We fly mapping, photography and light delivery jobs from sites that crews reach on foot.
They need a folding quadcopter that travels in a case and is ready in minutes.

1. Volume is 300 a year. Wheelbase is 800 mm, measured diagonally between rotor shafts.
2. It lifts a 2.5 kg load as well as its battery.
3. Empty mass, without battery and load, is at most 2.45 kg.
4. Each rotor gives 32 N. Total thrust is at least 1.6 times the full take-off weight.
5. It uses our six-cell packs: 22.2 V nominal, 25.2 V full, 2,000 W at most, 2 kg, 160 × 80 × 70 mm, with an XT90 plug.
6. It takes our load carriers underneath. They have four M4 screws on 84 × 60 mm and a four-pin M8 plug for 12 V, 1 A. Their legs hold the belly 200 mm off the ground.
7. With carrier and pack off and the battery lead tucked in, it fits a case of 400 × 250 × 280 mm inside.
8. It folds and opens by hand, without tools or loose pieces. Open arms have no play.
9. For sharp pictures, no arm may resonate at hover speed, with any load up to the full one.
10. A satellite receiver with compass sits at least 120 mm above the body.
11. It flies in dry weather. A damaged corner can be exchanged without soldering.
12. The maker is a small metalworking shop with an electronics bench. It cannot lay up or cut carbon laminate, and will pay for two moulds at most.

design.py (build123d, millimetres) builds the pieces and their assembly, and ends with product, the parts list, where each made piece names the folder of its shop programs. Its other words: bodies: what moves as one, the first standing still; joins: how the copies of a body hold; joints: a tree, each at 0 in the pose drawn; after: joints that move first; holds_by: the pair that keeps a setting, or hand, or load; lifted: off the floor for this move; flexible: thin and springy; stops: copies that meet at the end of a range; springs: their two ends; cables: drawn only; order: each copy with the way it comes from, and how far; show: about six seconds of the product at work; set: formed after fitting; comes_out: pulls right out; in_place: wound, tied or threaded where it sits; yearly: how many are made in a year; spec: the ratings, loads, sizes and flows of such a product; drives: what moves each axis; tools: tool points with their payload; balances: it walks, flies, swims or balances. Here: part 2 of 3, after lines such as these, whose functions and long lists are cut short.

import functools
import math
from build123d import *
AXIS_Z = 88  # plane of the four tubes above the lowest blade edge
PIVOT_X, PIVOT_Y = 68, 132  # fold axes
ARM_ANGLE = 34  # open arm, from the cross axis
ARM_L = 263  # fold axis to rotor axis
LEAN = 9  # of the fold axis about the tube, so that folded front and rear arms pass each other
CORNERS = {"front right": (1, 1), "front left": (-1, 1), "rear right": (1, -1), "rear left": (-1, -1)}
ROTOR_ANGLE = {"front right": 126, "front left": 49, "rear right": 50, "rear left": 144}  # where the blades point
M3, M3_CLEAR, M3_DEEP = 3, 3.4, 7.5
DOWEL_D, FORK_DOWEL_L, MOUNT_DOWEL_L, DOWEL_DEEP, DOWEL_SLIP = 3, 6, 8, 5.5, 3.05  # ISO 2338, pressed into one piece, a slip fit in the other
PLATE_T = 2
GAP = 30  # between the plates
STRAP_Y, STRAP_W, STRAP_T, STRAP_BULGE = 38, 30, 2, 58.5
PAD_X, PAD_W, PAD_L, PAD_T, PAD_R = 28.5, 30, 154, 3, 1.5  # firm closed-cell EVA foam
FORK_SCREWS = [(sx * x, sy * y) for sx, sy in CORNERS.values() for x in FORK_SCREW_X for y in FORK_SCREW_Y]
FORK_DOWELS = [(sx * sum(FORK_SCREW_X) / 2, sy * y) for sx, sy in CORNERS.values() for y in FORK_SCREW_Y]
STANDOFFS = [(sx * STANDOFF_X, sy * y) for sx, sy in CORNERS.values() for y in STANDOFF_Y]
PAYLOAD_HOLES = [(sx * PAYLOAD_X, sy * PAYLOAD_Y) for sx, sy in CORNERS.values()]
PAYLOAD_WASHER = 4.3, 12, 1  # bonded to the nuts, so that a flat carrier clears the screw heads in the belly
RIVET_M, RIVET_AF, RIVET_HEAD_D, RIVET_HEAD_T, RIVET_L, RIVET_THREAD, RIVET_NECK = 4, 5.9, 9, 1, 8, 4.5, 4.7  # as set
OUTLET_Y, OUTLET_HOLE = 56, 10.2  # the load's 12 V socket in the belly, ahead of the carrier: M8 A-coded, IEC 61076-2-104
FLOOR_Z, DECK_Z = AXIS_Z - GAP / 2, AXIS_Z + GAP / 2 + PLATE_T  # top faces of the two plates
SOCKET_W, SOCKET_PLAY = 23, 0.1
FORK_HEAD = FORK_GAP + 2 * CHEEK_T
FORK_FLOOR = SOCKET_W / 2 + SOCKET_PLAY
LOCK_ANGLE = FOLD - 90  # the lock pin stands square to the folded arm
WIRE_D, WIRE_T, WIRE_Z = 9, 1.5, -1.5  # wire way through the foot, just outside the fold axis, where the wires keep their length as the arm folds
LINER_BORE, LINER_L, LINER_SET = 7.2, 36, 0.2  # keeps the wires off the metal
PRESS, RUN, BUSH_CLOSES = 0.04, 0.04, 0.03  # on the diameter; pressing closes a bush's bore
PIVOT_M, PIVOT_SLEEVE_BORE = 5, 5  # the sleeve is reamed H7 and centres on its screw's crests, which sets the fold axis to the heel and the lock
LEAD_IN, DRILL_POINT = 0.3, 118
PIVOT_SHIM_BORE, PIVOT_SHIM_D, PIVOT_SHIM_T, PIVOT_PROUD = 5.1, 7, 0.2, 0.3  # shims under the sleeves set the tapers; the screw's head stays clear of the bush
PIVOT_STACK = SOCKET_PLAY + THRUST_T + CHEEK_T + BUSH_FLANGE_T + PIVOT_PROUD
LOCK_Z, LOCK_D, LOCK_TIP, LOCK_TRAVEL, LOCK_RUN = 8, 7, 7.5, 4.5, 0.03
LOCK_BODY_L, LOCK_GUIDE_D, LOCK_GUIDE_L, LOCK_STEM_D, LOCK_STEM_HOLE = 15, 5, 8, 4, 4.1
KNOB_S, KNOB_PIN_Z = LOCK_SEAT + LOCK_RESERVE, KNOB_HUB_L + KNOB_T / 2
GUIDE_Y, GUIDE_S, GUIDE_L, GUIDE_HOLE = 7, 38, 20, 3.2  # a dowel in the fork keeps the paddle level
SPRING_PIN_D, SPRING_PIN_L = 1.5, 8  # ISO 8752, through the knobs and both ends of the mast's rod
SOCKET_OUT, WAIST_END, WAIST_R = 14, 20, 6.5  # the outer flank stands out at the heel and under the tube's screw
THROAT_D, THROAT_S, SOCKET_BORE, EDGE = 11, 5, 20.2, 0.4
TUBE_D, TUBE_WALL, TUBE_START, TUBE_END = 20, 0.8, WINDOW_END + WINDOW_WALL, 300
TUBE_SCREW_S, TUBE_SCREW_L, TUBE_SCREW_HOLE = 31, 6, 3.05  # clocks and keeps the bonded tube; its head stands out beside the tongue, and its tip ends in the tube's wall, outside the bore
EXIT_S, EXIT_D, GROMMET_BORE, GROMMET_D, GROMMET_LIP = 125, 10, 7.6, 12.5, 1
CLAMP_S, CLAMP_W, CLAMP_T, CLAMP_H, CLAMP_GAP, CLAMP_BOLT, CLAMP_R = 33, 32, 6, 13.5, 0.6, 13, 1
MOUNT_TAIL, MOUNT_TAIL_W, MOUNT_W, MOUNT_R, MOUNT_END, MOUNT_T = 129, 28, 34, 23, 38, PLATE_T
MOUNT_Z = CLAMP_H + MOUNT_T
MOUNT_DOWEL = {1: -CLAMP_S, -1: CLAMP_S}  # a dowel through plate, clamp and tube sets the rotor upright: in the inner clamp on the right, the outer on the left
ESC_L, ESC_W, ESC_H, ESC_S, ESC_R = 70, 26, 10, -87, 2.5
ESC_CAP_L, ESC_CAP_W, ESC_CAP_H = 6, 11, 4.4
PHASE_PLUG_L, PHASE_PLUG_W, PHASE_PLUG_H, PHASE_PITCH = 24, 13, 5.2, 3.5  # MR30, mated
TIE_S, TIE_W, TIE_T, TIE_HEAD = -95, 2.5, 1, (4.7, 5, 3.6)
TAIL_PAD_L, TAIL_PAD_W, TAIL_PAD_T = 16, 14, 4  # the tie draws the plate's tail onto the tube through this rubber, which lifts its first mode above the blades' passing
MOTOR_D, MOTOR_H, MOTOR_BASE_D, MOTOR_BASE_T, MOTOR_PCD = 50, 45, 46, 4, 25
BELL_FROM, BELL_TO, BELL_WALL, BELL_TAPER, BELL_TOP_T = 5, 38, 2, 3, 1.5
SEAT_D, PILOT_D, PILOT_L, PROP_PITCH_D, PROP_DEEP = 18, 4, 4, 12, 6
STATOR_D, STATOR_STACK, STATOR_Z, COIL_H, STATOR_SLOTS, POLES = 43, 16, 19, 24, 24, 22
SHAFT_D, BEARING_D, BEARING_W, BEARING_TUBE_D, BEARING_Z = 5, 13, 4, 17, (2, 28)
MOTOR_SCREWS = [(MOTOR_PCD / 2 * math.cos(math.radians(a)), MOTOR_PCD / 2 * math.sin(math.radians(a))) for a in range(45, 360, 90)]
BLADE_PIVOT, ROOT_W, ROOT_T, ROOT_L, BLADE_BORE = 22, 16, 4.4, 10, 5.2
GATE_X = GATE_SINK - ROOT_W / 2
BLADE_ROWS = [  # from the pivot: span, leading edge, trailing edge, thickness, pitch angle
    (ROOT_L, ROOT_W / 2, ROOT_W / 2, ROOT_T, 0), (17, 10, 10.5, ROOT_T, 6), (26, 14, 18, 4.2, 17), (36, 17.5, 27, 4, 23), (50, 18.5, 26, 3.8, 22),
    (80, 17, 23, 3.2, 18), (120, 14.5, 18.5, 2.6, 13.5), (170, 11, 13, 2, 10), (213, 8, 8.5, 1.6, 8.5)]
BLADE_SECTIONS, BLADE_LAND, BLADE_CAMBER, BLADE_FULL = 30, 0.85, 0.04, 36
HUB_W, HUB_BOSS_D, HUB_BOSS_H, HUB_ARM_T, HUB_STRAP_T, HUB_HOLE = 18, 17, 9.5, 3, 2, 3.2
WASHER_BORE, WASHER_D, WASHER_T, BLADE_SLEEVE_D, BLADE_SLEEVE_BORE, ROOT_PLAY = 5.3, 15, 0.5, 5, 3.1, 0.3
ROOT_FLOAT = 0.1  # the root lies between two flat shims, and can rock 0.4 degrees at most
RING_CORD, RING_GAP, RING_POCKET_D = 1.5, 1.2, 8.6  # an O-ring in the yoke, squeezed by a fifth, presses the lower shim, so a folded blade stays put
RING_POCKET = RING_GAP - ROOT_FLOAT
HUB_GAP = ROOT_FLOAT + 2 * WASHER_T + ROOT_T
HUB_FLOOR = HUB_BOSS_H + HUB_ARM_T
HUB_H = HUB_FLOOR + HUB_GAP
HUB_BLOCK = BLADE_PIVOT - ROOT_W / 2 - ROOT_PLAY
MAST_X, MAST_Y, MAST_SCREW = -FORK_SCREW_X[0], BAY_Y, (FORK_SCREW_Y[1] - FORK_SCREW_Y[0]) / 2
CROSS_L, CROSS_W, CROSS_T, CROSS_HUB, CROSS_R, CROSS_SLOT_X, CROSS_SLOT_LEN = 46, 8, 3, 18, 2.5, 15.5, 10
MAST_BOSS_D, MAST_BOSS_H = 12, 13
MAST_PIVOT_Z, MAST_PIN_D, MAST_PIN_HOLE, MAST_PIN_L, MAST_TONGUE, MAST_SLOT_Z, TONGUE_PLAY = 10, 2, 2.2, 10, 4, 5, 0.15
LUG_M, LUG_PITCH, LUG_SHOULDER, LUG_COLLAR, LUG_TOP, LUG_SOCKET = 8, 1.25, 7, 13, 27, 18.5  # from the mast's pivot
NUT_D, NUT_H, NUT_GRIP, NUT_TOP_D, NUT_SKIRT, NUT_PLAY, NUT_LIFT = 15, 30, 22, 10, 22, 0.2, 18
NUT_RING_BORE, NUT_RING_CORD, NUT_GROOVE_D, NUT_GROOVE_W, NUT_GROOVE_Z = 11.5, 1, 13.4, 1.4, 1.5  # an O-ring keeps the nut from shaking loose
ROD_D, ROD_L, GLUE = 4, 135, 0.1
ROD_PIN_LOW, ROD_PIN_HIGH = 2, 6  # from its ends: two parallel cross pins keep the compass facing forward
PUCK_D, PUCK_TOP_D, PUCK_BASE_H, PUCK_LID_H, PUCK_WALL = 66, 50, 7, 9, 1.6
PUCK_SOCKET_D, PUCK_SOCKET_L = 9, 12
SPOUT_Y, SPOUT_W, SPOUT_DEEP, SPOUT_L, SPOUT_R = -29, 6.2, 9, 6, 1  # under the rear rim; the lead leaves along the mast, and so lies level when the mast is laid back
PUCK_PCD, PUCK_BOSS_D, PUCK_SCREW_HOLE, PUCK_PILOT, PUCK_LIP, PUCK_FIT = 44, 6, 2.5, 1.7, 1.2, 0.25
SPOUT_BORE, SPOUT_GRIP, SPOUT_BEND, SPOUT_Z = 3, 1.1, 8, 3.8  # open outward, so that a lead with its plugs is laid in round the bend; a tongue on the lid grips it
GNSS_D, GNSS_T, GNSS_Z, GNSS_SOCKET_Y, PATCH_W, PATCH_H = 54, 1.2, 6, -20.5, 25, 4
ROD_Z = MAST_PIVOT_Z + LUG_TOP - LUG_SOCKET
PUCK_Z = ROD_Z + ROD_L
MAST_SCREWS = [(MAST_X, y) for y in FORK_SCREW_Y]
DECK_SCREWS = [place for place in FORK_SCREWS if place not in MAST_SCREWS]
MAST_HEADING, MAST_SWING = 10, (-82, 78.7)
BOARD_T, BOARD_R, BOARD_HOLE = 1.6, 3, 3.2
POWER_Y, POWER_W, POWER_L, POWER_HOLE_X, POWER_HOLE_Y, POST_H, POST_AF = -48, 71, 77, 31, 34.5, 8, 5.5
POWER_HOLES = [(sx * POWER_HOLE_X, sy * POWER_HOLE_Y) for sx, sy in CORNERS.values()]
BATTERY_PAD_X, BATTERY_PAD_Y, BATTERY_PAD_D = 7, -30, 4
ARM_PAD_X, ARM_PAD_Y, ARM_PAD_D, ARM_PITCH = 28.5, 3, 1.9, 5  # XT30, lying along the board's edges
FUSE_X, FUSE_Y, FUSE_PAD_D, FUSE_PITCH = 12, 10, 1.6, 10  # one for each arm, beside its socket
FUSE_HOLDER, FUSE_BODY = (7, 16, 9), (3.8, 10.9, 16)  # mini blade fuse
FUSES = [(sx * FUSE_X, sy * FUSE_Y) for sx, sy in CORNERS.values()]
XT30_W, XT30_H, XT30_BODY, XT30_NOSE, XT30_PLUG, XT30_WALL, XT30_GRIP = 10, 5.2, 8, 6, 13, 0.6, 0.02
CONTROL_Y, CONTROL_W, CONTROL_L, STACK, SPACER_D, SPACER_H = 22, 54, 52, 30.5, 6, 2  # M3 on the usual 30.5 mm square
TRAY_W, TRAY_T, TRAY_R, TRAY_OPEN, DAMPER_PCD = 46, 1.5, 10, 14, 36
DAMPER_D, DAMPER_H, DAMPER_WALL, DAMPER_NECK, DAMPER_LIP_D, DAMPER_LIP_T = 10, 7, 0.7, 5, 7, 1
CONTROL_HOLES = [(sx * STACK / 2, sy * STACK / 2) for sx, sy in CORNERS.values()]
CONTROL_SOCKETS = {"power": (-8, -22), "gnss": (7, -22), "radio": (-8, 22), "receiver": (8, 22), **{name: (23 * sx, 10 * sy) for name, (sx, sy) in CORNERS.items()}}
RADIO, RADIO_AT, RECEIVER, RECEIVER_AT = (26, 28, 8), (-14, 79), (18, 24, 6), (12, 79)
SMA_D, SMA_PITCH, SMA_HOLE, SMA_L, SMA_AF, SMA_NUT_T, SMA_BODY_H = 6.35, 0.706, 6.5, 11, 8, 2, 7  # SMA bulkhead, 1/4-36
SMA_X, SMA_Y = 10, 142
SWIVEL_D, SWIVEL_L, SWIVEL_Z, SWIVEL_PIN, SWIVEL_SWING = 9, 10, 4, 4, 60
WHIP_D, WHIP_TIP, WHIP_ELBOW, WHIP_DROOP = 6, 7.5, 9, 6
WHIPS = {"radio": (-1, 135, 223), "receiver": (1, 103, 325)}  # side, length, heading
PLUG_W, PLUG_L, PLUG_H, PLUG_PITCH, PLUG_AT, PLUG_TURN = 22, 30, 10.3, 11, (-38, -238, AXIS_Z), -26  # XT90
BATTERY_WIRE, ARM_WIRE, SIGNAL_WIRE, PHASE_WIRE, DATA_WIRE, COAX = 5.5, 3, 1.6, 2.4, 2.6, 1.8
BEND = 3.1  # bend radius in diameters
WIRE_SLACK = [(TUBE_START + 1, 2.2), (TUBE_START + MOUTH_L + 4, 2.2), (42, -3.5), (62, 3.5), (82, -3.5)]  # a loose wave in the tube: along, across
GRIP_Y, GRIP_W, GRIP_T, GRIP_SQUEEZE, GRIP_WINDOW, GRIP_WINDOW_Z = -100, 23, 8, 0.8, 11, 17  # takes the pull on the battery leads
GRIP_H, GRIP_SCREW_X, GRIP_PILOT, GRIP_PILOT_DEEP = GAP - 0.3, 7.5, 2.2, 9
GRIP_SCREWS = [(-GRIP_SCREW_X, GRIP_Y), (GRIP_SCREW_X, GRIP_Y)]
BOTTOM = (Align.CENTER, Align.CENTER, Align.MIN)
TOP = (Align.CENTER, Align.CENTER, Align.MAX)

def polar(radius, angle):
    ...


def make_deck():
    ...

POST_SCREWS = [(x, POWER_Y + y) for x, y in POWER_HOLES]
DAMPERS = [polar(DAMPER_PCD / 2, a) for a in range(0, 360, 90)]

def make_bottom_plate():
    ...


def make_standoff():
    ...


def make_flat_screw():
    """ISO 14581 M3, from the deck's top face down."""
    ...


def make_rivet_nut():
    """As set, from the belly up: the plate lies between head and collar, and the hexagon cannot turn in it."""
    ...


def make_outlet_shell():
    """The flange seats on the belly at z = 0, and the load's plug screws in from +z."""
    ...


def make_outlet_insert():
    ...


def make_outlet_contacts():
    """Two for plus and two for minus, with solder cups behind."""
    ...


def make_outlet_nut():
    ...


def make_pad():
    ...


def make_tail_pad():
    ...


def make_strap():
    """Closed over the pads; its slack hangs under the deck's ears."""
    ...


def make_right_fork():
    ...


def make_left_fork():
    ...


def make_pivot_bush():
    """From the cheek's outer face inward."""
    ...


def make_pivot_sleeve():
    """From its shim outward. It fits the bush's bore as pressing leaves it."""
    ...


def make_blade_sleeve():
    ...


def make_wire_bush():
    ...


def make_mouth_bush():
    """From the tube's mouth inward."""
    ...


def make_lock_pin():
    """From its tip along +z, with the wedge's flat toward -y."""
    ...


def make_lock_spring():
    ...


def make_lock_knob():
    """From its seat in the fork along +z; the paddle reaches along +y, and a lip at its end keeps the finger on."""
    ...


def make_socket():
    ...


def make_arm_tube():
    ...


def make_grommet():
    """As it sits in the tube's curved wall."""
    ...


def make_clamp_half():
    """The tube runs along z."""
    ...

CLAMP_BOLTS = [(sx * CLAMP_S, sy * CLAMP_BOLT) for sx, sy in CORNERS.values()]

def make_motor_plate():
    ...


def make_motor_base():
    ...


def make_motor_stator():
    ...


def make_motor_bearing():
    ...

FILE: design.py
def make_motor_bell():
    r, top = MOTOR_D / 2, BELL_TO - BELL_TOP_T
    with BuildPart() as bell:
        with BuildSketch(Plane.XZ):
            Polygon((r - BELL_WALL, BELL_FROM), (r, BELL_FROM), (r, BELL_TO - BELL_TAPER), (r - BELL_TAPER / 2, BELL_TO), (SEAT_D / 2, BELL_TO), (SEAT_D / 2, MOTOR_H),
                    ((PILOT_D - RUN) / 2, MOTOR_H), ((PILOT_D - RUN) / 2, MOTOR_H + PILOT_L), (0, MOTOR_H + PILOT_L), (0, 0.5), (SHAFT_D / 2 + 1.5, 0.5), (SHAFT_D / 2 + 1.5, BEARING_Z[0] - 0.05),
                    (SHAFT_D / 2, BEARING_Z[0] - 0.05), (SHAFT_D / 2, BEARING_Z[1] + BEARING_W + 0.05), (SHAFT_D / 2 + 1, BEARING_Z[1] + BEARING_W + 0.05),
                    (SEAT_D / 2, top), (r - BELL_TAPER / 2 - BELL_WALL, top), (r - BELL_WALL, BELL_TO - BELL_TAPER), align=None)
        revolve(axis=Axis.Z)
        with Locations((0, 0, STATOR_Z)):
            with PolarLocations(r - BELL_WALL - 0.4, POLES):
                Box(1.6, 4.6, STATOR_STACK)  # magnets
        with BuildSketch(Plane.XY.offset(BELL_TO)):
            with PolarLocations((SEAT_D / 2 + r - 2) / 2, 6, 30):
                RectangleRounded(9, 10, 2.5)  # air windows between six spokes
        extrude(amount=-BELL_TOP_T, mode=Mode.SUBTRACT)
        with Locations((PROP_PITCH_D / 2, 0, MOTOR_H), (-PROP_PITCH_D / 2, 0, MOTOR_H)):
            Hole(M3 / 2, PROP_DEEP)
    return bell.part


def make_speed_controller():
    with BuildPart() as esc:
        Box(ESC_L, ESC_W, ESC_H, align=BOTTOM)
        fillet(esc.edges(), ESC_R)
        with Locations(((ESC_CAP_L - ESC_L) / 2 + ESC_R, 0, ESC_H)):  # where the phase leads are soldered
            Box(ESC_CAP_L, ESC_CAP_W, ESC_CAP_H, align=BOTTOM)
        fillet(esc.faces().sort_by(Axis.Z)[-1].edges(), 0.6)
    return esc.part


def make_phase_plug():
    """Both halves, mated; the chamfered side keys them."""
    with BuildPart() as plug:
        Box(PHASE_PLUG_L, PHASE_PLUG_W, PHASE_PLUG_H, align=BOTTOM)
        chamfer(plug.edges().filter_by(Axis.X).group_by(Axis.Y)[-1], 1.2)
    return plug.part


def make_cable_tie():
    """Drawn round tube, plate, controller and phase plug."""
    top, flank = ESC_H + PHASE_PLUG_H, MOUNT_TAIL_W / 2
    leave = math.degrees(math.atan2(CLAMP_H, flank) - math.acos(TUBE_D / 2 / math.hypot(flank, CLAMP_H)))
    x, z = polar(TUBE_D / 2, leave)
    half = [(x, z - MOUNT_Z), (flank, -MOUNT_T), (flank, 0), (ESC_W / 2, ESC_H - ESC_R / 2), (PHASE_PLUG_W / 2, top)]
    with BuildSketch() as bundle:
        with BuildLine():
            Polyline(*half, *[(-x, z) for x, z in half[::-1]])
            ThreePointArc(half[0], (0, -MOUNT_Z - TUBE_D / 2), (-x, z - MOUNT_Z))
        make_face()
    with BuildPart() as tie:
        with BuildSketch(Plane.YZ):
            offset(bundle.sketch, amount=TIE_T, mode=Mode.ADD)
            add(bundle.sketch, mode=Mode.SUBTRACT)
        extrude(amount=TIE_W / 2, both=True)
        with Locations((0, 0, top + TIE_T / 2)):
            Box(*TIE_HEAD, align=BOTTOM)
    return tie.part


def hub_outline():
    with BuildSketch() as outline:
        SlotCenterToCenter(2 * BLADE_PIVOT, HUB_W)
    return outline.sketch


HUB_HOLES = [(x, 0) for x in (-BLADE_PIVOT, -PROP_PITCH_D / 2, PROP_PITCH_D / 2, BLADE_PIVOT)]


def make_hub_yoke():
    with BuildPart() as yoke:
        Cylinder(HUB_BOSS_D / 2, HUB_BOSS_H, align=BOTTOM)
        with BuildSketch(Plane.XY.offset(HUB_BOSS_H)):
            add(hub_outline())
        extrude(amount=HUB_ARM_T)
        with Locations((0, 0, HUB_FLOOR)):  # carries the strap and stops the blades
            Box(2 * HUB_BLOCK, HUB_W, HUB_GAP, align=BOTTOM)
        with Locations(*[(x, y, HUB_H) for x, y in HUB_HOLES]):
            Hole(HUB_HOLE / 2)
        with Locations(*[(x, y, HUB_FLOOR) for x, y in HUB_HOLES[::3]]):
            Hole(RING_POCKET_D / 2, RING_POCKET)
        with Locations(Rot(180, 0, 0)):
            CounterSinkHole(PILOT_D / 2, PILOT_D / 2 + LEAD_IN, counter_sink_angle=90)
    return yoke.part


def make_hub_strap():
    with BuildPart() as strap:
        extrude(hub_outline(), amount=HUB_STRAP_T)
        with Locations(*[(x, y, HUB_STRAP_T) for x, y in HUB_HOLES]):
            Hole(M3_CLEAR / 2)
    return strap.part


def blade_lines():
    """Evenly spaced sections, each as points (span, across, camber line, half thickness) from trailing to leading edge."""
    first, last, sections = BLADE_ROWS[0][0], BLADE_ROWS[-1][0], []
    for k in range(BLADE_SECTIONS):
        x = first + (last - first) * k / (BLADE_SECTIONS - 1)
        a, b = next((a, b) for a, b in zip(BLADE_ROWS, BLADE_ROWS[1:]) if x <= b[0] + 1e-6)
        _, lead, trail, thick, angle = (p + (q - p) * (x - a[0]) / (b[0] - a[0]) for p, q in zip(a, b))
        foil = min((x - first) / (BLADE_FULL - first), 1)  # the flat root blends into the aerofoil
        points = []
        for u in (1, 0.85, 0.7, 0.55, 0.4, 0.27, 0.16, 0.08, 0.03, 0):
            y, fullness = lead - u * (lead + trail), 2.6 * math.sqrt(u) * (1 - u)
            camber = 4 * BLADE_CAMBER * (lead + trail) * u * (1 - u) * foil
            points.append((x, y, y * math.tan(math.radians(angle)) + camber, (thick + foil * (BLADE_LAND - thick) * (1 - fullness)) / 2))
        sections.append(points)
    return sections


@functools.cache
def make_ccw_blade():
    """Turns anticlockwise seen from above: it points along +x and leads with +y."""
    sections = []
    for points in blade_lines():
        steps = [(y - points[0][1]) / (points[-1][1] - points[0][1]) for _, y, _, _ in points]
        back, face = (Edge.make_spline([(x, y, z + way * half) for x, y, z, half in points], parameters=steps) for way in (1, -1))
        sections.append(Wire([back, Edge.make_line(back @ 1, face @ 1), face, Edge.make_line(face @ 0, back @ 0)]))
    with BuildPart() as blade:
        with BuildSketch():
            Circle(ROOT_W / 2)
            Rectangle(ROOT_L, ROOT_W, align=(Align.MIN, Align.CENTER))
            Circle(BLADE_BORE / 2, mode=Mode.SUBTRACT)
            with Locations((GATE_X, 0)):
                Rectangle(ROOT_W, ROOT_W, align=(Align.MAX, Align.CENTER), mode=Mode.SUBTRACT)
        extrude(amount=ROOT_T / 2, both=True)
        add(Solid.make_loft(sections))
    return blade.part


def make_cw_blade():
    with BuildPart() as blade:
        add(make_ccw_blade())
        mirror(about=Plane.XZ, mode=Mode.REPLACE)
    return blade.part


def cross_outline():
    with BuildSketch() as outline:
        SlotOverall(CROSS_L, CROSS_W)
        SlotOverall(CROSS_L, CROSS_W, rotation=90)
        Circle(CROSS_HUB / 2)
        fillet(outline.vertices().filter_by(lambda v: abs(Vector(v).length - CROSS_HUB / 2) < 0.01 and min(abs(v.X), abs(v.Y)) > 1), CROSS_R)
    return outline.sketch


def make_mast_foot():
    with BuildPart() as foot:
        Cylinder((MAST_BOSS_D - NUT_PLAY) / 2, MAST_BOSS_H, align=BOTTOM)
        chamfer(foot.edges().group_by(Axis.Z)[-1], EDGE)
        extrude(cross_outline(), amount=CROSS_T)
        with BuildSketch():
            with PolarLocations(CROSS_SLOT_X, 2):
                SlotOverall(CROSS_SLOT_LEN, M3_CLEAR)
            with PolarLocations(MAST_SCREW, 2, 90):
                Circle(M3_CLEAR / 2)
        extrude(amount=CROSS_T, mode=Mode.SUBTRACT)
        with Locations(Location((0, 0, MAST_SLOT_Z), (0, 0, MAST_HEADING))):
            Box(MAST_TONGUE, 2 * MAST_BOSS_D, MAST_BOSS_H, align=BOTTOM, mode=Mode.SUBTRACT)
        with Locations(Location((0, 0, MAST_PIVOT_Z), (0, 0, MAST_HEADING))):
            Cylinder(MAST_PIN_D / 2, 2 * MAST_BOSS_D, rotation=(0, 90, 0), mode=Mode.SUBTRACT)
    return foot.part


def make_mast_lug():
    """About the mast's pivot."""
    r = LUG_M / 2
    with BuildPart() as lug:
        with BuildSketch(Plane.XZ):
            with BuildLine():
                Polyline((r, 0), (r, LUG_TOP - 0.8), (r - 0.8, LUG_TOP), (0, LUG_TOP), (0, -r))
                CenterArc((0, 0), r, -90, 90)
            make_face()
        revolve(axis=Axis.Z)
        with Locations(*[(side * (MAST_TONGUE - TONGUE_PLAY + LUG_M) / 2, 0, LUG_SHOULDER) for side in (1, -1)]):
            Box(LUG_M, 2 * LUG_M, 2 * LUG_M, align=TOP, mode=Mode.SUBTRACT)
        Cylinder(MAST_PIN_HOLE / 2, LUG_M, rotation=(0, 90, 0), mode=Mode.SUBTRACT)
        with Locations((0, 0, LUG_TOP)):
            Hole((ROD_D + GLUE) / 2, LUG_SOCKET)
        with Locations(Location((0, 0, LUG_TOP - LUG_SOCKET + ROD_PIN_LOW), (0, 0, -MAST_HEADING))):
            Cylinder(SPRING_PIN_D / 2, 2 * LUG_M, rotation=(0, 90, 0), mode=Mode.SUBTRACT)
    return lug.part


def make_mast_nut():
    """Runs on the lug's thread; its skirt comes down over the foot's fork and seats on the cross."""
    with BuildPart() as nut:
        with BuildSketch(Plane.XZ):
            Polygon((MAST_BOSS_D / 2, 0), (NUT_D / 2 - EDGE, 0), (NUT_D / 2, EDGE), (NUT_D / 2, NUT_GRIP), (NUT_TOP_D / 2, NUT_H), (LUG_M / 2, NUT_H), (LUG_M / 2, NUT_SKIRT),
                    (MAST_BOSS_D / 2, NUT_SKIRT), align=None)
        revolve(axis=Axis.Z)
        with Locations((0, 0, NUT_GROOVE_Z)):
            Cylinder(NUT_GROOVE_D / 2, NUT_GROOVE_W, mode=Mode.SUBTRACT)
    return nut.part


def make_mast_rod():
    with BuildPart() as rod:
        Cylinder(ROD_D / 2, ROD_L, align=BOTTOM)
        with Locations((0, 0, ROD_PIN_LOW), (0, 0, ROD_L - ROD_PIN_HIGH)):
            Cylinder(SPRING_PIN_D / 2, 2 * ROD_D, rotation=(0, 90, 0), mode=Mode.SUBTRACT)
    return rod.part


PUCK_SCREWS = [polar(PUCK_PCD / 2, a) for a in (90, 210, 330)]


def make_puck_base():
    with BuildPart() as base:
        Cylinder(PUCK_D / 2, PUCK_BASE_H, align=BOTTOM)
        fillet(base.edges().group_by(Axis.Z)[0], PUCK_BASE_H / 2)
        with BuildSketch(Plane.XY.offset(-SPOUT_L)):
            with Locations((0, -PUCK_D / 2)):
                RectangleRounded(SPOUT_W, SPOUT_DEEP, SPOUT_R, align=(Align.CENTER, Align.MIN))
        extrude(amount=SPOUT_L + PUCK_BASE_H)
        with BuildSketch(Plane.XZ) as room:
            with Locations((0, PUCK_WALL)):
                Rectangle(PUCK_D / 2 - PUCK_WALL, PUCK_BASE_H, align=Align.MIN)
            fillet(room.vertices().group_by(Axis.X)[-1].sort_by(Axis.Y)[0], PUCK_BASE_H / 2 - PUCK_WALL)
        revolve(axis=Axis.Z, mode=Mode.SUBTRACT)
        with BuildSketch(Plane.YZ):  # the lead's channel
            with Locations((GNSS_SOCKET_Y, 0)):
                Rectangle(PUCK_D / 2, PUCK_D, align=(Align.MAX, Align.CENTER))
            with Locations((SPOUT_Y + SPOUT_BORE / 2, SPOUT_Z - SPOUT_BORE / 2)):
                RectangleRounded(PUCK_D, PUCK_D, SPOUT_BEND - SPOUT_BORE / 2, align=(Align.MIN, Align.MAX), mode=Mode.SUBTRACT)
        extrude(amount=SPOUT_BORE / 2, both=True, mode=Mode.SUBTRACT)
        Cylinder(PUCK_SOCKET_D / 2, PUCK_SOCKET_L, align=TOP)
        Cylinder(ROD_D / 2 + GLUE, PUCK_SOCKET_L, align=TOP, mode=Mode.SUBTRACT)
        with Locations((0, 0, -ROD_PIN_HIGH)):
            Cylinder(SPRING_PIN_D / 2, 2 * PUCK_SOCKET_D, rotation=(0, 90, 0), mode=Mode.SUBTRACT)
        with Locations(*PUCK_SCREWS):
            Cylinder(PUCK_BOSS_D / 2, GNSS_Z, align=BOTTOM)
            Cylinder(PUCK_SCREW_HOLE / 2, GNSS_Z, align=BOTTOM, mode=Mode.SUBTRACT)
    return base.part


def make_puck_lid():
    """In the base's frame: a flat crown, a round shoulder, and a lip that centres it."""
    r, top, lip = PUCK_D / 2, PUCK_BASE_H + PUCK_LID_H, PUCK_D / 2 - PUCK_WALL - PUCK_FIT
    with BuildPart() as lid:
        with BuildSketch(Plane.XZ):
            with BuildLine():
                Polyline((PUCK_TOP_D / 2, top - 0.6), (PUCK_TOP_D / 2 - 0.6, top), (0, top), (0, top - PUCK_WALL - 0.6), (PUCK_TOP_D / 2 - 1, top - PUCK_WALL - 0.6))
                RadiusArc((PUCK_TOP_D / 2 - 1, top - PUCK_WALL - 0.6), (lip - PUCK_LIP, PUCK_BASE_H + 1), PUCK_LID_H - 2)
                Polyline((lip - PUCK_LIP, PUCK_BASE_H + 1), (lip - PUCK_LIP, PUCK_BASE_H - PUCK_LIP), (lip, PUCK_BASE_H - PUCK_LIP), (lip, PUCK_BASE_H), (r, PUCK_BASE_H))
                RadiusArc((r, PUCK_BASE_H), (PUCK_TOP_D / 2, top - 0.6), -PUCK_LID_H)
            make_face()
        revolve(axis=Axis.Z)
        with Locations((0, SPOUT_Y - SPOUT_GRIP, PUCK_BASE_H)):  # tongue that closes the spout
            Box(SPOUT_BORE - 2 * PUCK_FIT, r + SPOUT_Y - SPOUT_GRIP - PUCK_FIT, PUCK_BASE_H + SPOUT_L, align=(Align.CENTER, Align.MAX, Align.MAX))
        with Locations(*[(x, y, GNSS_Z + GNSS_T) for x, y in PUCK_SCREWS]):
            Cylinder(PUCK_BOSS_D / 2, top - PUCK_WALL - GNSS_Z - GNSS_T, align=BOTTOM)
            Cylinder(PUCK_PILOT / 2, top - PUCK_WALL - GNSS_Z - GNSS_T - 0.6, align=BOTTOM, mode=Mode.SUBTRACT)
    return lid.part


def make_gnss_module():
    with BuildPart() as module:
        Cylinder(GNSS_D / 2, GNSS_T, align=BOTTOM)
        Box(PATCH_W, PATCH_W, GNSS_T + PATCH_H, align=BOTTOM)  # ceramic patch
        Box(16, 12, 2.4, align=TOP)  # receiver
        with Locations((0, GNSS_SOCKET_Y, 0)):
            Box(10, 5, 4, align=(Align.CENTER, Align.MIN, Align.MAX))  # socket
        with Locations(*PUCK_SCREWS):
            Cylinder(PUCK_SCREW_HOLE / 2, 3 * GNSS_T, mode=Mode.SUBTRACT)
    return module.part


def board(width, length, holes):
    with BuildPart() as part:
        with BuildSketch():
            RectangleRounded(width, length, BOARD_R)
            for d, places in holes.items():
                with Locations(*places):
                    Circle(d / 2, mode=Mode.SUBTRACT)
        extrude(amount=BOARD_T)
    return part.part


BATTERY_PADS = [(-BATTERY_PAD_X, BATTERY_PAD_Y), (BATTERY_PAD_X, BATTERY_PAD_Y)]  # plus, minus
ARM_PADS = {name: [(sx * ARM_PAD_X + sy * pole * ARM_PITCH / 2, sy * ARM_PAD_Y) for pole in (1, -1)] for name, (sx, sy) in CORNERS.items()}  # plus, minus


def make_power_board():
    return board(POWER_W, POWER_L, {BOARD_HOLE: POWER_HOLES, BATTERY_PAD_D: BATTERY_PADS, ARM_PAD_D: [pad for pair in ARM_PADS.values() for pad in pair],
                                        FUSE_PAD_D: [(x, y + end * FUSE_PITCH / 2) for x, y in FUSES for end in (1, -1)]})


def make_flight_controller():
    return board(CONTROL_W, CONTROL_L, {BOARD_HOLE: CONTROL_HOLES})


def xt30_section(less):
    with BuildSketch() as key:
        Rectangle(XT30_W - 2 * less, XT30_H - 2 * less)
        chamfer(key.vertices().group_by(Axis.X)[0], 1.2)
    return key.sketch


XT30_FACE = Plane(origin=(0, XT30_BODY, XT30_H / 2), x_dir=(1, 0, 0), z_dir=(0, 1, 0))


def make_arm_socket():
    """On the board's top face, about the middle of its two pins; it points along +y."""
    with BuildPart() as socket:
        with BuildSketch(XT30_FACE):
            add(xt30_section(0))
        extrude(amount=-XT30_BODY - ARM_PAD_D)
        with BuildSketch(XT30_FACE):
            add(xt30_section(XT30_WALL))
        extrude(amount=XT30_NOSE)
        with GridLocations(ARM_PITCH, 0, 2, 1):
            Cylinder(ARM_PAD_D / 2 - 0.05, BOARD_T + 1, align=TOP)
    return socket.part


def make_arm_plug():
    """In its socket's frame."""
    with BuildPart() as plug:
        with BuildSketch(XT30_FACE):
            add(xt30_section(0))
        extrude(amount=XT30_PLUG)
        with BuildSketch(XT30_FACE):
            add(xt30_section(XT30_WALL + XT30_GRIP))
        extrude(amount=XT30_NOSE, mode=Mode.SUBTRACT)
    return plug.part


def make_arm_fuse():
    """In its holder, on the board's top face."""
    with BuildPart() as fuse:
        Box(*FUSE_HOLDER, align=BOTTOM)
        Box(*FUSE_BODY, align=BOTTOM)
        with GridLocations(0, FUSE_PITCH, 1, 2):
            Cylinder(FUSE_PAD_D / 2 - 0.05, BOARD_T + 1, align=TOP)
    return fuse.part


def tray_outline():
    with BuildSketch() as outline:
        RectangleRounded(TRAY_W, TRAY_W, TRAY_R)
    return outline.sketch


def make_controller_tray():
    with BuildPart() as tray:
        extrude(tray_outline(), amount=TRAY_T)
        for d, places in ((TRAY_OPEN, [(0, 0)]), (DAMPER_NECK, DAMPERS), (M3, CONTROL_HOLES)):
            with Locations(*places):
                Hole(d / 2)
    return tray.part


def make_cord_grip():
    """Stands between the plates; the deck squeezes the battery leads into its grooves. The satellite lead passes through its window."""
    with BuildPart() as grip:
        with BuildSketch():
            RectangleRounded(GRIP_W, GRIP_T, 2)
        extrude(amount=GRIP_H)
        with BuildSketch(Plane.XZ):
            with Locations(*[(x, GAP + GRIP_SQUEEZE) for x, _ in BATTERY_PADS]):
                SlotOverall(2 * BATTERY_WIRE, BATTERY_WIRE + 0.1, rotation=90)
            with Locations((0, GRIP_WINDOW_Z)):
                Circle(GRIP_WINDOW / 2)
        extrude(amount=GRIP_T, both=True, mode=Mode.SUBTRACT)
        with Locations(*[Location((x, 0, 0), (180, 0, 0)) for x, _ in GRIP_SCREWS]):
            Hole(GRIP_PILOT / 2, GRIP_PILOT_DEEP)
    return grip.part


def make_board_post():
    with BuildPart() as post:
        Cylinder(0.59 * POST_AF, POST_H, align=BOTTOM)
        chamfer(post.edges().filter_by(GeomType.CIRCLE), 0.08 * POST_AF)
        with BuildSketch():
            RegularPolygon(POST_AF / 2, 6, major_radius=False, rotation=30)
        extrude(amount=POST_H, mode=Mode.INTERSECT)
        Cylinder(M3 / 2, POST_H, align=BOTTOM, mode=Mode.SUBTRACT)
    return post.part


def make_damper():
    """A hollow ball with a neck and a lip at each end, buttoned into two plates."""
    with BuildPart() as damper:
        with Locations((0, 0, DAMPER_H / 2)):
            Sphere(DAMPER_D / 2)
            Box(DAMPER_D, DAMPER_D, DAMPER_H, mode=Mode.INTERSECT)
        with Locations((0, 0, -PLATE_T)):
            Cylinder(DAMPER_NECK / 2, PLATE_T + DAMPER_H + TRAY_T, align=BOTTOM)
        with Locations(Pos(0, 0, DAMPER_H + TRAY_T), Location((0, 0, -PLATE_T), (180, 0, 0))):
            Cone(DAMPER_LIP_D / 2, DAMPER_NECK / 2, DAMPER_LIP_T, align=BOTTOM)
        with BuildSketch(Plane.XZ):
            with Locations((0, DAMPER_H / 2)):
                Circle(DAMPER_D / 2 - DAMPER_WALL)
                Rectangle(DAMPER_D, DAMPER_H - 2 * DAMPER_WALL, align=(Align.MIN, Align.CENTER), mode=Mode.INTERSECT)
                Rectangle(DAMPER_NECK / 2 - DAMPER_WALL, 3 * DAMPER_H, align=(Align.MIN, Align.CENTER))
        revolve(axis=Axis.Z, mode=Mode.SUBTRACT)
    return damper.part


def make_radio(size):
    with BuildPart() as radio:
        Box(*size, align=BOTTOM)
        fillet(radio.edges().filter_by(Axis.Z), 2)
        chamfer(radio.edges().group_by(Axis.Z)[-1], 0.5)
    return radio.part


def make_antenna_jack():
    with BuildPart() as jack:
        Box(SMA_AF, SMA_AF, SMA_BODY_H, align=BOTTOM)
        chamfer(jack.edges().filter_by(Axis.Z), 1)
        Cylinder(SMA_D / 2, SMA_L, align=TOP)
    return jack.part


def panel_nut(thread, across_flats, thickness):
    with BuildPart() as nut:
        with BuildSketch():
            RegularPolygon(across_flats / 2, 6, major_radius=False)
            Circle(thread / 2, mode=Mode.SUBTRACT)
        extrude(amount=thickness)
    return nut.part


SWIVEL_THREAD = SMA_L - PLATE_T - SWIVEL_Z


def make_antenna_base():
    """The coupling nut; a sector in its lower face limits the swivel."""
    with BuildPart() as base:
        Cylinder(SWIVEL_D / 2, SWIVEL_L, align=TOP)
        Hole(SMA_D / 2, SWIVEL_THREAD)
        with Locations((0, 0, -SWIVEL_L)):
            Cylinder(SWIVEL_PIN / 2, 3, align=BOTTOM, mode=Mode.SUBTRACT)
            with BuildSketch(Plane.XY.offset(-SWIVEL_L)):
                add(sector(SWIVEL_D / 2 - 0.8, 2 * SWIVEL_SWING + 30))
            extrude(amount=1.5, mode=Mode.SUBTRACT)
    return base.part


def sector(radius, angle):
    with BuildSketch() as fan:
        with BuildLine():
            CenterArc((0, 0), radius, -angle / 2, angle)
            Polyline(polar(radius, angle / 2), (0, 0), polar(radius, -angle / 2))
        make_face()
    return fan.faces()[0]


def make_whip(length):
    with BuildPart() as whip:
        Cylinder(SWIVEL_D / 2, WHIP_ELBOW, align=TOP)
        fillet(whip.edges().group_by(Axis.Z)[0], 1.5)
        Cylinder((SWIVEL_PIN - RUN) / 2, 2.9, align=BOTTOM)
        extrude(sector(SWIVEL_D / 2 - 1, 30), amount=1.4)
        with Locations(Location((0, 0, -WHIP_ELBOW / 2 + 0.3), (0, 90 + WHIP_DROOP, 0))):
            Cylinder(WHIP_D / 2, length, align=BOTTOM)
            with Locations((0, 0, length)):
                Sphere(WHIP_TIP / 2)
    return whip.part


def make_battery_plug():
    """The leads enter at y = 0."""
    with BuildPart() as plug:
        with BuildSketch(Plane.XZ) as key:
            Rectangle(PLUG_W, PLUG_H)
            chamfer(key.vertices().group_by(Axis.X)[-1], 3)
            fillet(key.vertices().group_by(Axis.X)[0], 1)
        extrude(amount=PLUG_L)
        with BuildSketch(Plane.XZ.offset(PLUG_L)):
            offset(key.sketch_local, amount=-1, mode=Mode.ADD)
            with GridLocations(PLUG_PITCH, 0, 2, 1):
                Circle(2.25, mode=Mode.SUBTRACT)  # contacts
        extrude(amount=-10, mode=Mode.SUBTRACT)
        with Locations(*[(-1, -y, way * PLUG_H / 2) for y in (6, 10, 14) for way in (1, -1)]):
            Box(14, 2, 1.2, mode=Mode.SUBTRACT)  # grip grooves
    return plug.part


def washer(bore, d, thickness):
    with BuildPart() as ring:
        Cylinder(d / 2, thickness, align=BOTTOM)
        Cylinder(bore / 2, thickness, align=BOTTOM, mode=Mode.SUBTRACT)
    return ring.part

def o_ring(bore, cord):
    with BuildPart() as ring:
        Torus((bore + cord) / 2, cord / 2)
    return ring.part


def spring_pin(d, length, taper):
    """ISO 8752, as fitted, from z = 0 down."""
    wall = d / 5
    with BuildPart() as pin:
        Cylinder(d / 2, length, align=TOP)
        chamfer(pin.edges().filter_by(GeomType.CIRCLE), taper, wall / 2)
        Cylinder(d / 2 - wall, length, align=TOP, mode=Mode.SUBTRACT)
        with Locations((0, -d / 2, 0)):
            Box(0.12 * d, d, length, align=TOP, mode=Mode.SUBTRACT)
    return pin.part


def button_screw(d, length):
    """ISO 7380."""
    r, k = 0.95 * d, 0.55 * d
    with BuildPart() as screw:
        with BuildSketch(Plane.XZ):
            with BuildLine():
                Polyline((0.42 * r, k), (0, k), (0, -length), (0.38 * d, -length), (d / 2, 0.12 * d - length), (d / 2, 0), (r, 0), (r, 0.15 * k))
                RadiusArc((r, 0.15 * k), (0.42 * r, k), -r)
            make_face()
        revolve(axis=Axis.Z)
        with BuildSketch(Plane.XY.offset(k)):
            RegularPolygon({3: 1, 5: 1.5}[d], 6, major_radius=False)
        extrude(amount=-0.6 * k, mode=Mode.SUBTRACT)
    return screw.part


def cap_screw(length):
    """ISO 4762 M3."""
    with BuildPart() as screw:
        Cylinder(5.5 / 2, M3, align=BOTTOM)
        chamfer(screw.edges().group_by(Axis.Z)[-1], 0.1 * M3)
        Cylinder(M3 / 2, length, align=TOP)
        chamfer(screw.edges().group_by(Axis.Z)[0], 0.12 * M3)
        with BuildSketch(Plane.XY.offset(M3)):
            RegularPolygon(2.5 / 2, 6, major_radius=False)
        extrude(amount=-0.55 * M3, mode=Mode.SUBTRACT)
    return screw.part


def dowel(length):
    """ISO 2338, from z = 0 up."""
    with BuildPart() as pin:
        Cylinder(DOWEL_D / 2, length, align=BOTTOM)
        chamfer(pin.edges().filter_by(GeomType.CIRCLE), LEAD_IN)
    return pin.part


def tapping_screw(d, length):
    with BuildPart() as screw:
        Cylinder(0.95 * d, 0.83 * d, align=BOTTOM)
        fillet(screw.edges().group_by(Axis.Z)[-1], 0.35 * d)
        Cylinder(d / 2, length, align=TOP)
        chamfer(screw.edges().group_by(Axis.Z)[0], 0.4 * d)
    return screw.part


def lock_nut():
    """ISO 10511 M3."""
    with BuildPart() as nut:
        with BuildSketch():
            RegularPolygon(5.5 / 2, 6, major_radius=False)
        extrude(amount=2.4)
        Cylinder(2.6, 4, align=BOTTOM)
        chamfer(nut.edges().group_by(Axis.Z)[-1], 0.4)
        Cylinder(M3 / 2, 4, align=BOTTOM, mode=Mode.SUBTRACT)
    return nut.part


# Places
OVER = Rot(180, 0, 0)
SIDE = [sx for sx, _ in CORNERS.values()]
SPIN = [sx * sy for sx, sy in CORNERS.values()]  # 1: anticlockwise from above
ROOTS = [Pos(0, 0, AXIS_Z) * Rot(90 - 90 * sy, 0, 0) * Pos(sx * PIVOT_X, PIVOT_Y) for sx, sy in CORNERS.values()]
ARMS = [root * Rot(0, 0, 90 - sx * (90 - ARM_ANGLE)) for root, sx in zip(ROOTS, SIDE)]  # x along the tube, z toward the motor
HINGES = [arm * Rot(-sx * LEAN, 0, 0) for arm, sx in zip(ARMS, SIDE)]
LOCKS = [hinge * Rot(0, 0, -sx * LOCK_ANGLE) for hinge, sx in zip(HINGES, SIDE)]
PINS = [lock * Location((0, 0, LOCK_Z), (0, -90, 0)) * Rot(0, 0, 90 - 90 * sx) for lock, sx in zip(LOCKS, SIDE)]  # z inward along the lock pin, y toward the heel
KNOBS = [pin * Pos(0, 0, KNOB_S) for pin in PINS]
TUBE_SCREWS = [hinge * Location((TUBE_SCREW_S, sx * SOCKET_OUT, 0), (-90 * sx, 0, 0)) for hinge, sx in zip(HINGES, SIDE)]
CHEEKS = [hinge * turn for hinge in HINGES for turn in (Pos(), OVER)]
MOUNTS = [arm * Pos(ARM_L, 0, MOUNT_Z) for arm in ARMS]
HUBS = [Pos((mount * Pos(0, 0, MOTOR_H)).position) * Rot(0, 0, ROTOR_ANGLE[name]) * Rot(90 - 90 * CORNERS[name][1], 0, 0) for name, mount in zip(CORNERS, MOUNTS)]
BLADE_SEATS = [hub * Rot(0, 0, turn) * Pos(BLADE_PIVOT, 0, HUB_FLOOR) for hub in HUBS for turn in (0, 180)]
BLADES = [seat * Pos(0, 0, HUB_GAP - WASHER_T - ROOT_T / 2) * (OVER if k > 3 else Pos()) for k, seat in enumerate(BLADE_SEATS)]
MAST = Pos(MAST_X, MAST_Y, DECK_Z)
MAST_HINGE = MAST * Location((0, 0, MAST_PIVOT_Z), (0, 0, MAST_HEADING))
PUCK = MAST * Pos(0, 0, PUCK_Z)
POWER = Pos(0, POWER_Y, FLOOR_Z + POST_H)
ARM_SOCKETS = [POWER * Location((sx * ARM_PAD_X, sy * ARM_PAD_Y, BOARD_T), (0, 0, 90 - 90 * sy)) for sx, sy in CORNERS.values()]
TRAY = Pos(0, CONTROL_Y, FLOOR_Z + DAMPER_H)
CONTROL = TRAY * Pos(0, 0, TRAY_T + SPACER_H)
BELLY = Location((0, 0, FLOOR_Z - PLATE_T))
OUTLET = BELLY * Pos(0, OUTLET_Y) * OVER
SWIVELS = {name: BELLY * Location((side * SMA_X, SMA_Y, -SWIVEL_Z), (0, 0, heading)) for name, (side, _, heading) in WHIPS.items()}
PLUG = Location(PLUG_AT, (0, 0, PLUG_TURN))

if __name__ == "__main__":
    right_fork, left_fork, ccw_blade, cw_blade = make_right_fork(), make_left_fork(), make_ccw_blade(), make_cw_blade()
    standoff, flat_screw, pad, strap, bush, rivet_nut = make_standoff(), make_flat_screw(), make_pad(), make_strap(), make_pivot_bush(), make_rivet_nut()
    lock_pin, lock_spring, lock_knob, pivot_sleeve = make_lock_pin(), make_lock_spring(), make_lock_knob(), make_pivot_sleeve()
    socket, tube, grommet, clamp, motor_plate = make_socket(), make_arm_tube(), make_grommet(), make_clamp_half(), make_motor_plate()
    motor_base, stator, bearing, bell = make_motor_base(), make_motor_stator(), make_motor_bearing(), make_motor_bell()
    esc, tie, yoke, hub_strap, blade_sleeve = make_speed_controller(), make_cable_tie(), make_hub_yoke(), make_hub_strap(), make_blade_sleeve()
    post, damper, jack, jack_nut, antenna_base = make_board_post(), make_damper(), make_antenna_jack(), panel_nut(SMA_D, SMA_AF, SMA_NUT_T), make_antenna_base()
    m3 = {length: button_screw(M3, length) for length in (5, 6, 8, 10, 16, 25, 35)}
    tube_screw, mouth_bush = cap_screw(TUBE_SCREW_L), make_mouth_bush()
    pivot_screw, puck_screw, grip_screw, nut = button_screw(PIVOT_M, 10), tapping_screw(2.2, 13), tapping_screw(2.9, 9.5), lock_nut()
    shim, friction_ring, spacer = washer(WASHER_BORE, WASHER_D, WASHER_T), o_ring(BLADE_SLEEVE_D, RING_CORD), washer(BOARD_HOLE, SPACER_D, SPACER_H)
    pivot_shim, payload_washer, arm_fuse = washer(PIVOT_SHIM_BORE, PIVOT_SHIM_D, PIVOT_SHIM_T), washer(*PAYLOAD_WASHER), make_arm_fuse()
    fork_dowel, mount_dowel, guide = dowel(FORK_DOWEL_L), dowel(MOUNT_DOWEL_L), dowel(GUIDE_L)
    small_pin, across = spring_pin(SPRING_PIN_D, SPRING_PIN_L, 0.35), Location((SPRING_PIN_L / 2, 0, 0), (0, 90, 0))
    wire_bush, tail_pad, phase_plug, arm_socket, arm_plug = make_wire_bush(), make_tail_pad(), make_phase_plug(), make_arm_socket(), make_arm_plug()
    assembly = Compound(children=[
        Pos(0, 0, FLOOR_Z) * make_bottom_plate(),  # Bottom plate-1
        Pos(0, 0, DECK_Z) * make_deck(),  # Deck-1
        *[Pos(x, y, FLOOR_Z) * standoff for x, y in STANDOFFS],  # Standoff
        *[Pos(x, y, DECK_Z) * flat_screw for x, y in STANDOFFS],  # Standoff screw
        *[root * right_fork for root in ROOTS[0::2]],  # Right fork
        *[root * left_fork for root in ROOTS[1::2]],  # Left fork
        *[BELLY * Pos(x, y) * OVER * m3[8] for x, y in FORK_SCREWS + STANDOFFS],  # Belly screw
        *[Pos(x, y, DECK_Z) * m3[8] for x, y in DECK_SCREWS],  # Deck screw
        *[BELLY * Pos(x, y) * fork_dowel for x, y in FORK_DOWELS],  # Fork dowel
        *[BELLY * Pos(x, y) * rivet_nut for x, y in PAYLOAD_HOLES],  # Payload nut
        *[BELLY * Pos(x, y) * OVER * Pos(0, 0, RIVET_HEAD_T) * payload_washer for x, y in PAYLOAD_HOLES],  # Payload washer
        OUTLET * make_outlet_shell(),  # Load socket-1
        OUTLET * make_outlet_insert(),  # Load socket insert-1
        OUTLET * make_outlet_contacts(),  # Load socket contacts-1
        OUTLET * make_outlet_nut(),  # Load socket nut-1
        *[Pos(side * PAD_X, 0, DECK_Z) * pad for side in (1, -1)],  # Battery pad
        *[Pos(0, end * STRAP_Y, DECK_Z) * strap for end in (1, -1)],  # Battery strap
        *[cheek * Pos(0, 0, FORK_HEAD / 2) * OVER * bush for cheek in CHEEKS],  # Pivot bush
        *[lock * Location((-FORK_FLOOR - LINER_SET, sx * WIRE_T, WIRE_Z), (0, -90, 0)) * wire_bush for lock, sx in zip(LOCKS, SIDE)],  # Wire bush
        *[pin * Pos(0, 0, LOCK_TIP) * lock_pin for pin in PINS],  # Lock pin
        *[pin * Pos(0, 0, LOCK_TIP + LOCK_BODY_L) * lock_spring for pin in PINS],  # Lock spring
        *[knob * lock_knob for knob in KNOBS],  # Lock knob
        *[knob * Pos(0, 0, KNOB_PIN_Z) * across * small_pin for knob in KNOBS],  # Knob pin
        *[knob * Pos(0, GUIDE_Y, GUIDE_S - KNOB_S) * guide for knob in KNOBS],  # Knob guide
        *[hinge * Rot(90 - 90 * sx, 0, 0) * socket for hinge, sx in zip(HINGES, SIDE)],  # Socket
        *[cheek * Pos(0, 0, SOCKET_W / 2) * pivot_shim for cheek in CHEEKS],  # Pivot shim
        *[cheek * Pos(0, 0, SOCKET_W / 2 + PIVOT_SHIM_T) * pivot_sleeve for cheek in CHEEKS],  # Pivot sleeve
        *[cheek * Pos(0, 0, SOCKET_W / 2 + PIVOT_STACK) * pivot_screw for cheek in CHEEKS],  # Pivot screw
        *[hinge * tube for hinge in HINGES],  # Arm tube
        *[hinge * Location((TUBE_START, 0, 0), (0, 90, 0)) * mouth_bush for hinge in HINGES],  # Mouth bush
        *[place * tube_screw for place in TUBE_SCREWS],  # Tube screw
        *[hinge * Pos(EXIT_S, 0, 0) * grommet for hinge in HINGES],  # Grommet
        *[arm * Pos(ARM_L + s, 0, 0) * Rot(turn, 90, 0) * clamp for arm in ARMS for s in (-CLAMP_S, CLAMP_S) for turn in (90, -90)],  # Clamp half
        *[mount * motor_plate for mount in MOUNTS],  # Motor plate
        *[mount * Pos(MOUNT_DOWEL[sx], 0, -MOUNT_DOWEL_L) * mount_dowel for mount, sx in zip(MOUNTS, SIDE)],  # Mount dowel
        *[mount * Pos(TIE_S, 0, -MOUNT_T - TAIL_PAD_T) * tail_pad for mount in MOUNTS],  # Tail pad
        *[mount * Pos(x, y) * m3[35] for mount in MOUNTS for x, y in CLAMP_BOLTS],  # Clamp bolt
        *[mount * Pos(x, y, -MOUNT_Z - CLAMP_H) * OVER * nut for mount in MOUNTS for x, y in CLAMP_BOLTS],  # Clamp nut
        *[mount * motor_base for mount in MOUNTS],  # Motor base
        *[mount * stator for mount in MOUNTS],  # Motor stator
        *[mount * Pos(0, 0, z) * bearing for mount in MOUNTS for z in BEARING_Z],  # Motor bearing
        *[hub * Pos(0, 0, -MOTOR_H) * bell for hub in HUBS],  # Motor bell
        *[mount * Pos(x, y, -MOUNT_T) * OVER * m3[6] for mount in MOUNTS for x, y in MOTOR_SCREWS],  # Motor screw
        *[mount * Pos(ESC_S, 0) * esc for mount in MOUNTS],  # Speed controller
        *[mount * Pos(TIE_S, 0, ESC_H) * phase_plug for mount in MOUNTS],  # Phase plug
        *[mount * Pos(TIE_S, 0) * tie for mount in MOUNTS],  # Cable tie
        *[hub * yoke for hub in HUBS],  # Hub yoke
        *[hub * Pos(0, 0, HUB_H) * hub_strap for hub in HUBS],  # Hub strap
        *[hub * Pos(x, y, HUB_H + HUB_STRAP_T) * m3[25] for hub in HUBS for x, y in HUB_HOLES[1:3]],  # Hub screw
        *[seat * Pos(0, 0, -RING_POCKET) * blade_sleeve for seat in BLADE_SEATS],  # Blade sleeve
        *[seat * Pos(0, 0, z) * shim for seat in BLADE_SEATS for z in (ROOT_FLOAT, HUB_GAP - WASHER_T)],  # Blade washer
        *[seat * Pos(0, 0, ROOT_FLOAT - RING_GAP / 2) * friction_ring for seat in BLADE_SEATS],  # Friction ring
        *[seat * Pos(0, 0, HUB_GAP + HUB_STRAP_T) * m3[16] for seat in BLADE_SEATS],  # Blade bolt
        *[seat * Pos(0, 0, -HUB_ARM_T) * OVER * nut for seat in BLADE_SEATS],  # Blade nut
        *[place * ccw_blade for k, place in enumerate(BLADES) if SPIN[k // 2] > 0],  # CCW blade
        *[place * cw_blade for k, place in enumerate(BLADES) if SPIN[k // 2] < 0],  # CW blade
        MAST * make_mast_foot(),  # Mast foot-1
        *[Pos(x, y, DECK_Z + CROSS_T) * m3[10] for x, y in MAST_SCREWS],  # Mast screw
        MAST_HINGE * Location((MAST_PIN_L / 2, 0, 0), (0, 90, 0)) * spring_pin(MAST_PIN_D, MAST_PIN_L, 0.45),  # Mast pin-1
        MAST_HINGE * make_mast_lug(),  # Mast lug-1
        MAST * Pos(0, 0, CROSS_T) * make_mast_nut(),  # Mast nut-1
        MAST * Pos(0, 0, CROSS_T + NUT_GROOVE_Z) * o_ring(NUT_RING_BORE, NUT_RING_CORD),  # Nut ring-1
        MAST * Pos(0, 0, ROD_Z) * make_mast_rod(),  # Mast rod-1
        *[MAST * Pos(0, 0, z) * across * small_pin for z in (ROD_Z + ROD_PIN_LOW, PUCK_Z - ROD_PIN_HIGH)],  # Rod pin
        PUCK * make_puck_base(),  # Puck base-1
        PUCK * Pos(0, 0, GNSS_Z) * make_gnss_module(),  # GNSS module-1
        PUCK * make_puck_lid(),  # Puck lid-1
        *[PUCK * Pos(x, y) * OVER * puck_screw for x, y in PUCK_SCREWS],  # Puck screw
        *[POWER * Pos(x, y, -POST_H) * post for x, y in POWER_HOLES],  # Board post
        *[TRAY * Pos(x, y, -DAMPER_H) * damper for x, y in DAMPERS],  # Damper
        TRAY * make_controller_tray(),  # Controller tray-1
        *[TRAY * Pos(x, y, TRAY_T) * spacer for x, y in CONTROL_HOLES],  # Tray spacer
        *[BELLY * Pos(x, y) * OVER * m3[5] for x, y in POST_SCREWS],  # Post screw
        POWER * make_power_board(),  # Power board-1
        *[place * arm_socket for place in ARM_SOCKETS],  # Arm socket
        *[place * arm_plug for place in ARM_SOCKETS],  # Arm plug
        *[POWER * Pos(x, y, BOARD_T) * arm_fuse for x, y in FUSES],  # Arm fuse
        CONTROL * make_flight_controller(),  # Flight controller-1
        *[POWER * Pos(x, y, BOARD_T) * m3[5] for x, y in POWER_HOLES],  # Board screw
        *[CONTROL * Pos(x, y, BOARD_T) * m3[6] for x, y in CONTROL_HOLES],  # Tray screw
        Pos(0, GRIP_Y, FLOOR_Z) * make_cord_grip(),  # Cord grip-1
        *[BELLY * Pos(x, y) * OVER * grip_screw for x, y in GRIP_SCREWS],  # Grip screw
        Pos(*RADIO_AT, FLOOR_Z) * make_radio(RADIO),  # Telemetry radio-1
        Pos(*RECEIVER_AT, FLOOR_Z) * make_radio(RECEIVER),  # Control receiver-1
        *[Pos(side * SMA_X, SMA_Y, FLOOR_Z) * jack for side, _, _ in WHIPS.values()],  # Antenna jack
        *[BELLY * Pos(side * SMA_X, SMA_Y, -SMA_NUT_T) * jack_nut for side, _, _ in WHIPS.values()],  # Jack nut
        SWIVELS["radio"] * antenna_base,  # Radio antenna base-1
        SWIVELS["radio"] * Pos(0, 0, -SWIVEL_L) * make_whip(WHIPS["radio"][1]),  # Radio whip-1
        SWIVELS["receiver"] * antenna_base,  # Receiver antenna base-1
        SWIVELS["receiver"] * Pos(0, 0, -SWIVEL_L) * make_whip(WHIPS["receiver"][1]),  # Receiver whip-1
        PLUG * make_battery_plug(),  # Battery plug-1
    ])


def point(place, x=0, y=0, z=0):
    return [round(v, 3) for v in (place * Pos(x, y, z)).position]


def way(place, x=0, y=0, z=0):
    return [round(v, 5) for v in (place * Pos(x, y, z)).position - place.position]


def copies(piece, k=0, each=1):
    """The names of the k-th set of copies."""
    return [f"{piece}-{k * each + n + 1}" for n in range(each)]


def tapped(d, pitch, places, start, end, male=False):
    return [{"male": male, "d": d, "pitch": pitch, "from": [x, y, start], "to": [x, y, end]} for x, y in places]


def run(body, d, *corners):
    """Points and directions of a cable laid through the corners, each bent at BEND diameters."""
    spots = [Vector(*p) for p in corners]
    ways = [(b - a).normalized() for a, b in zip(spots, spots[1:])]
    through = [(spots[0], ways[0])]
    for p, a, b in zip(spots[1:], ways, ways[1:]):
        cut = BEND * d * math.tan(math.radians(a.get_angle(b)) / 2)
        through += [(p - a * cut, a), (p + b * cut, b)]
    through.append((spots[-1], ways[-1]))
    kept = [q for p, q in zip([None, *through], through) if p is None or (q[0] - p[0]).length > 1]
    return [[body, [round(v, 2) for v in p], [round(v, 4) for v in w]] for p, w in kept]


def cable(d, colour, *runs):
    return {"d": d, "finish": f"{colour} plastic", "through": [spot for part in runs for spot in part]}


def socket_on_controller(name, z=0):
    return point(CONTROL, *CONTROL_SOCKETS[name], BOARD_T + z)


def arm_cables(k, name):
    """Plus, minus and signal from the boards through fork, socket and tube to the controller, and three phases by their plug to the motor."""
    (sx, sy), arm, out = CORNERS[name], f"{name} arm", []
    lock, hinge, mount = ((lambda s, a, z, place=frames[k]: point(place, s, sx * a, z)) for frames in (LOCKS, HINGES, MOUNTS))
    wires = [(ARM_WIRE, "red", -0.5, -1.55 * sy, 1.6, 0, 16), (ARM_WIRE, "black", -0.5, 1.55 * sy, -1.6, 0, 16), (SIGNAL_WIRE, "white", 1.3, 0, 0, 2.6, 15.5)]
    for n, (d, colour, t, z, a, ahead, lane) in enumerate(wires):
        high = AXIS_Z + ((5, 8.3, 10) if sy > 0 else (1, 4.3, 10))[n]  # the front wires pass over the controller's USB socket
        if n < 2:
            plugged = [point(ARM_SOCKETS[k], (0.5 - n) * ARM_PITCH, XT30_BODY + XT30_PLUG + y, XT30_H / 2) for y in (0, 4.5)]
            lead = plugged + ([[sx * 32, -5, high], [sx * 32, 50, high], [sx * lane, 92, high]] if sy > 0 else [[sx * lane, -92, high]])
        else:
            start = socket_on_controller(name)
            lead = [start, [*start[:2], high], *[[sx * 21, -55, high]] * (sy < 0), [sx * lane, sy * 95, high]]
        frame = run("frame", d, *lead, lock(-58 - 3 * (n == 2), WIRE_T + t, WIRE_Z + z), lock(-FORK_FLOOR - 1, WIRE_T + t, WIRE_Z + z))
        top = ESC_H / 2 + 1
        bore = [hinge(s, side + t, z) for s, side in WIRE_SLACK]
        tube = run(arm, d, *bore, hinge(EXIT_S - 20, a, -2.5 - ahead),
                   hinge(EXIT_S + ahead, a, -2.5 - ahead), hinge(EXIT_S + ahead, a, MOUNT_Z + top - ahead), mount(ESC_S - ESC_L / 2, a + 3, top - ahead))
        out.append(cable(d, colour, frame, tube))
    for a in (-PHASE_PITCH, 0, PHASE_PITCH):
        over, inboard = ESC_H + PHASE_PLUG_H / 2, ESC_S - ESC_L / 2 + ESC_R + ESC_CAP_L
        out.append(cable(PHASE_WIRE, "black", run(arm, PHASE_WIRE, mount(-MOTOR_BASE_D / 2 + 0.2, a, 2), mount(-35, a, 2), mount(-48, a, over), mount(TIE_S + PHASE_PLUG_L / 2, a, over))))
        out.append(cable(PHASE_WIRE, "black", run(arm, PHASE_WIRE, mount(TIE_S - PHASE_PLUG_L / 2, a, over), mount(inboard, a, over))))
    return out
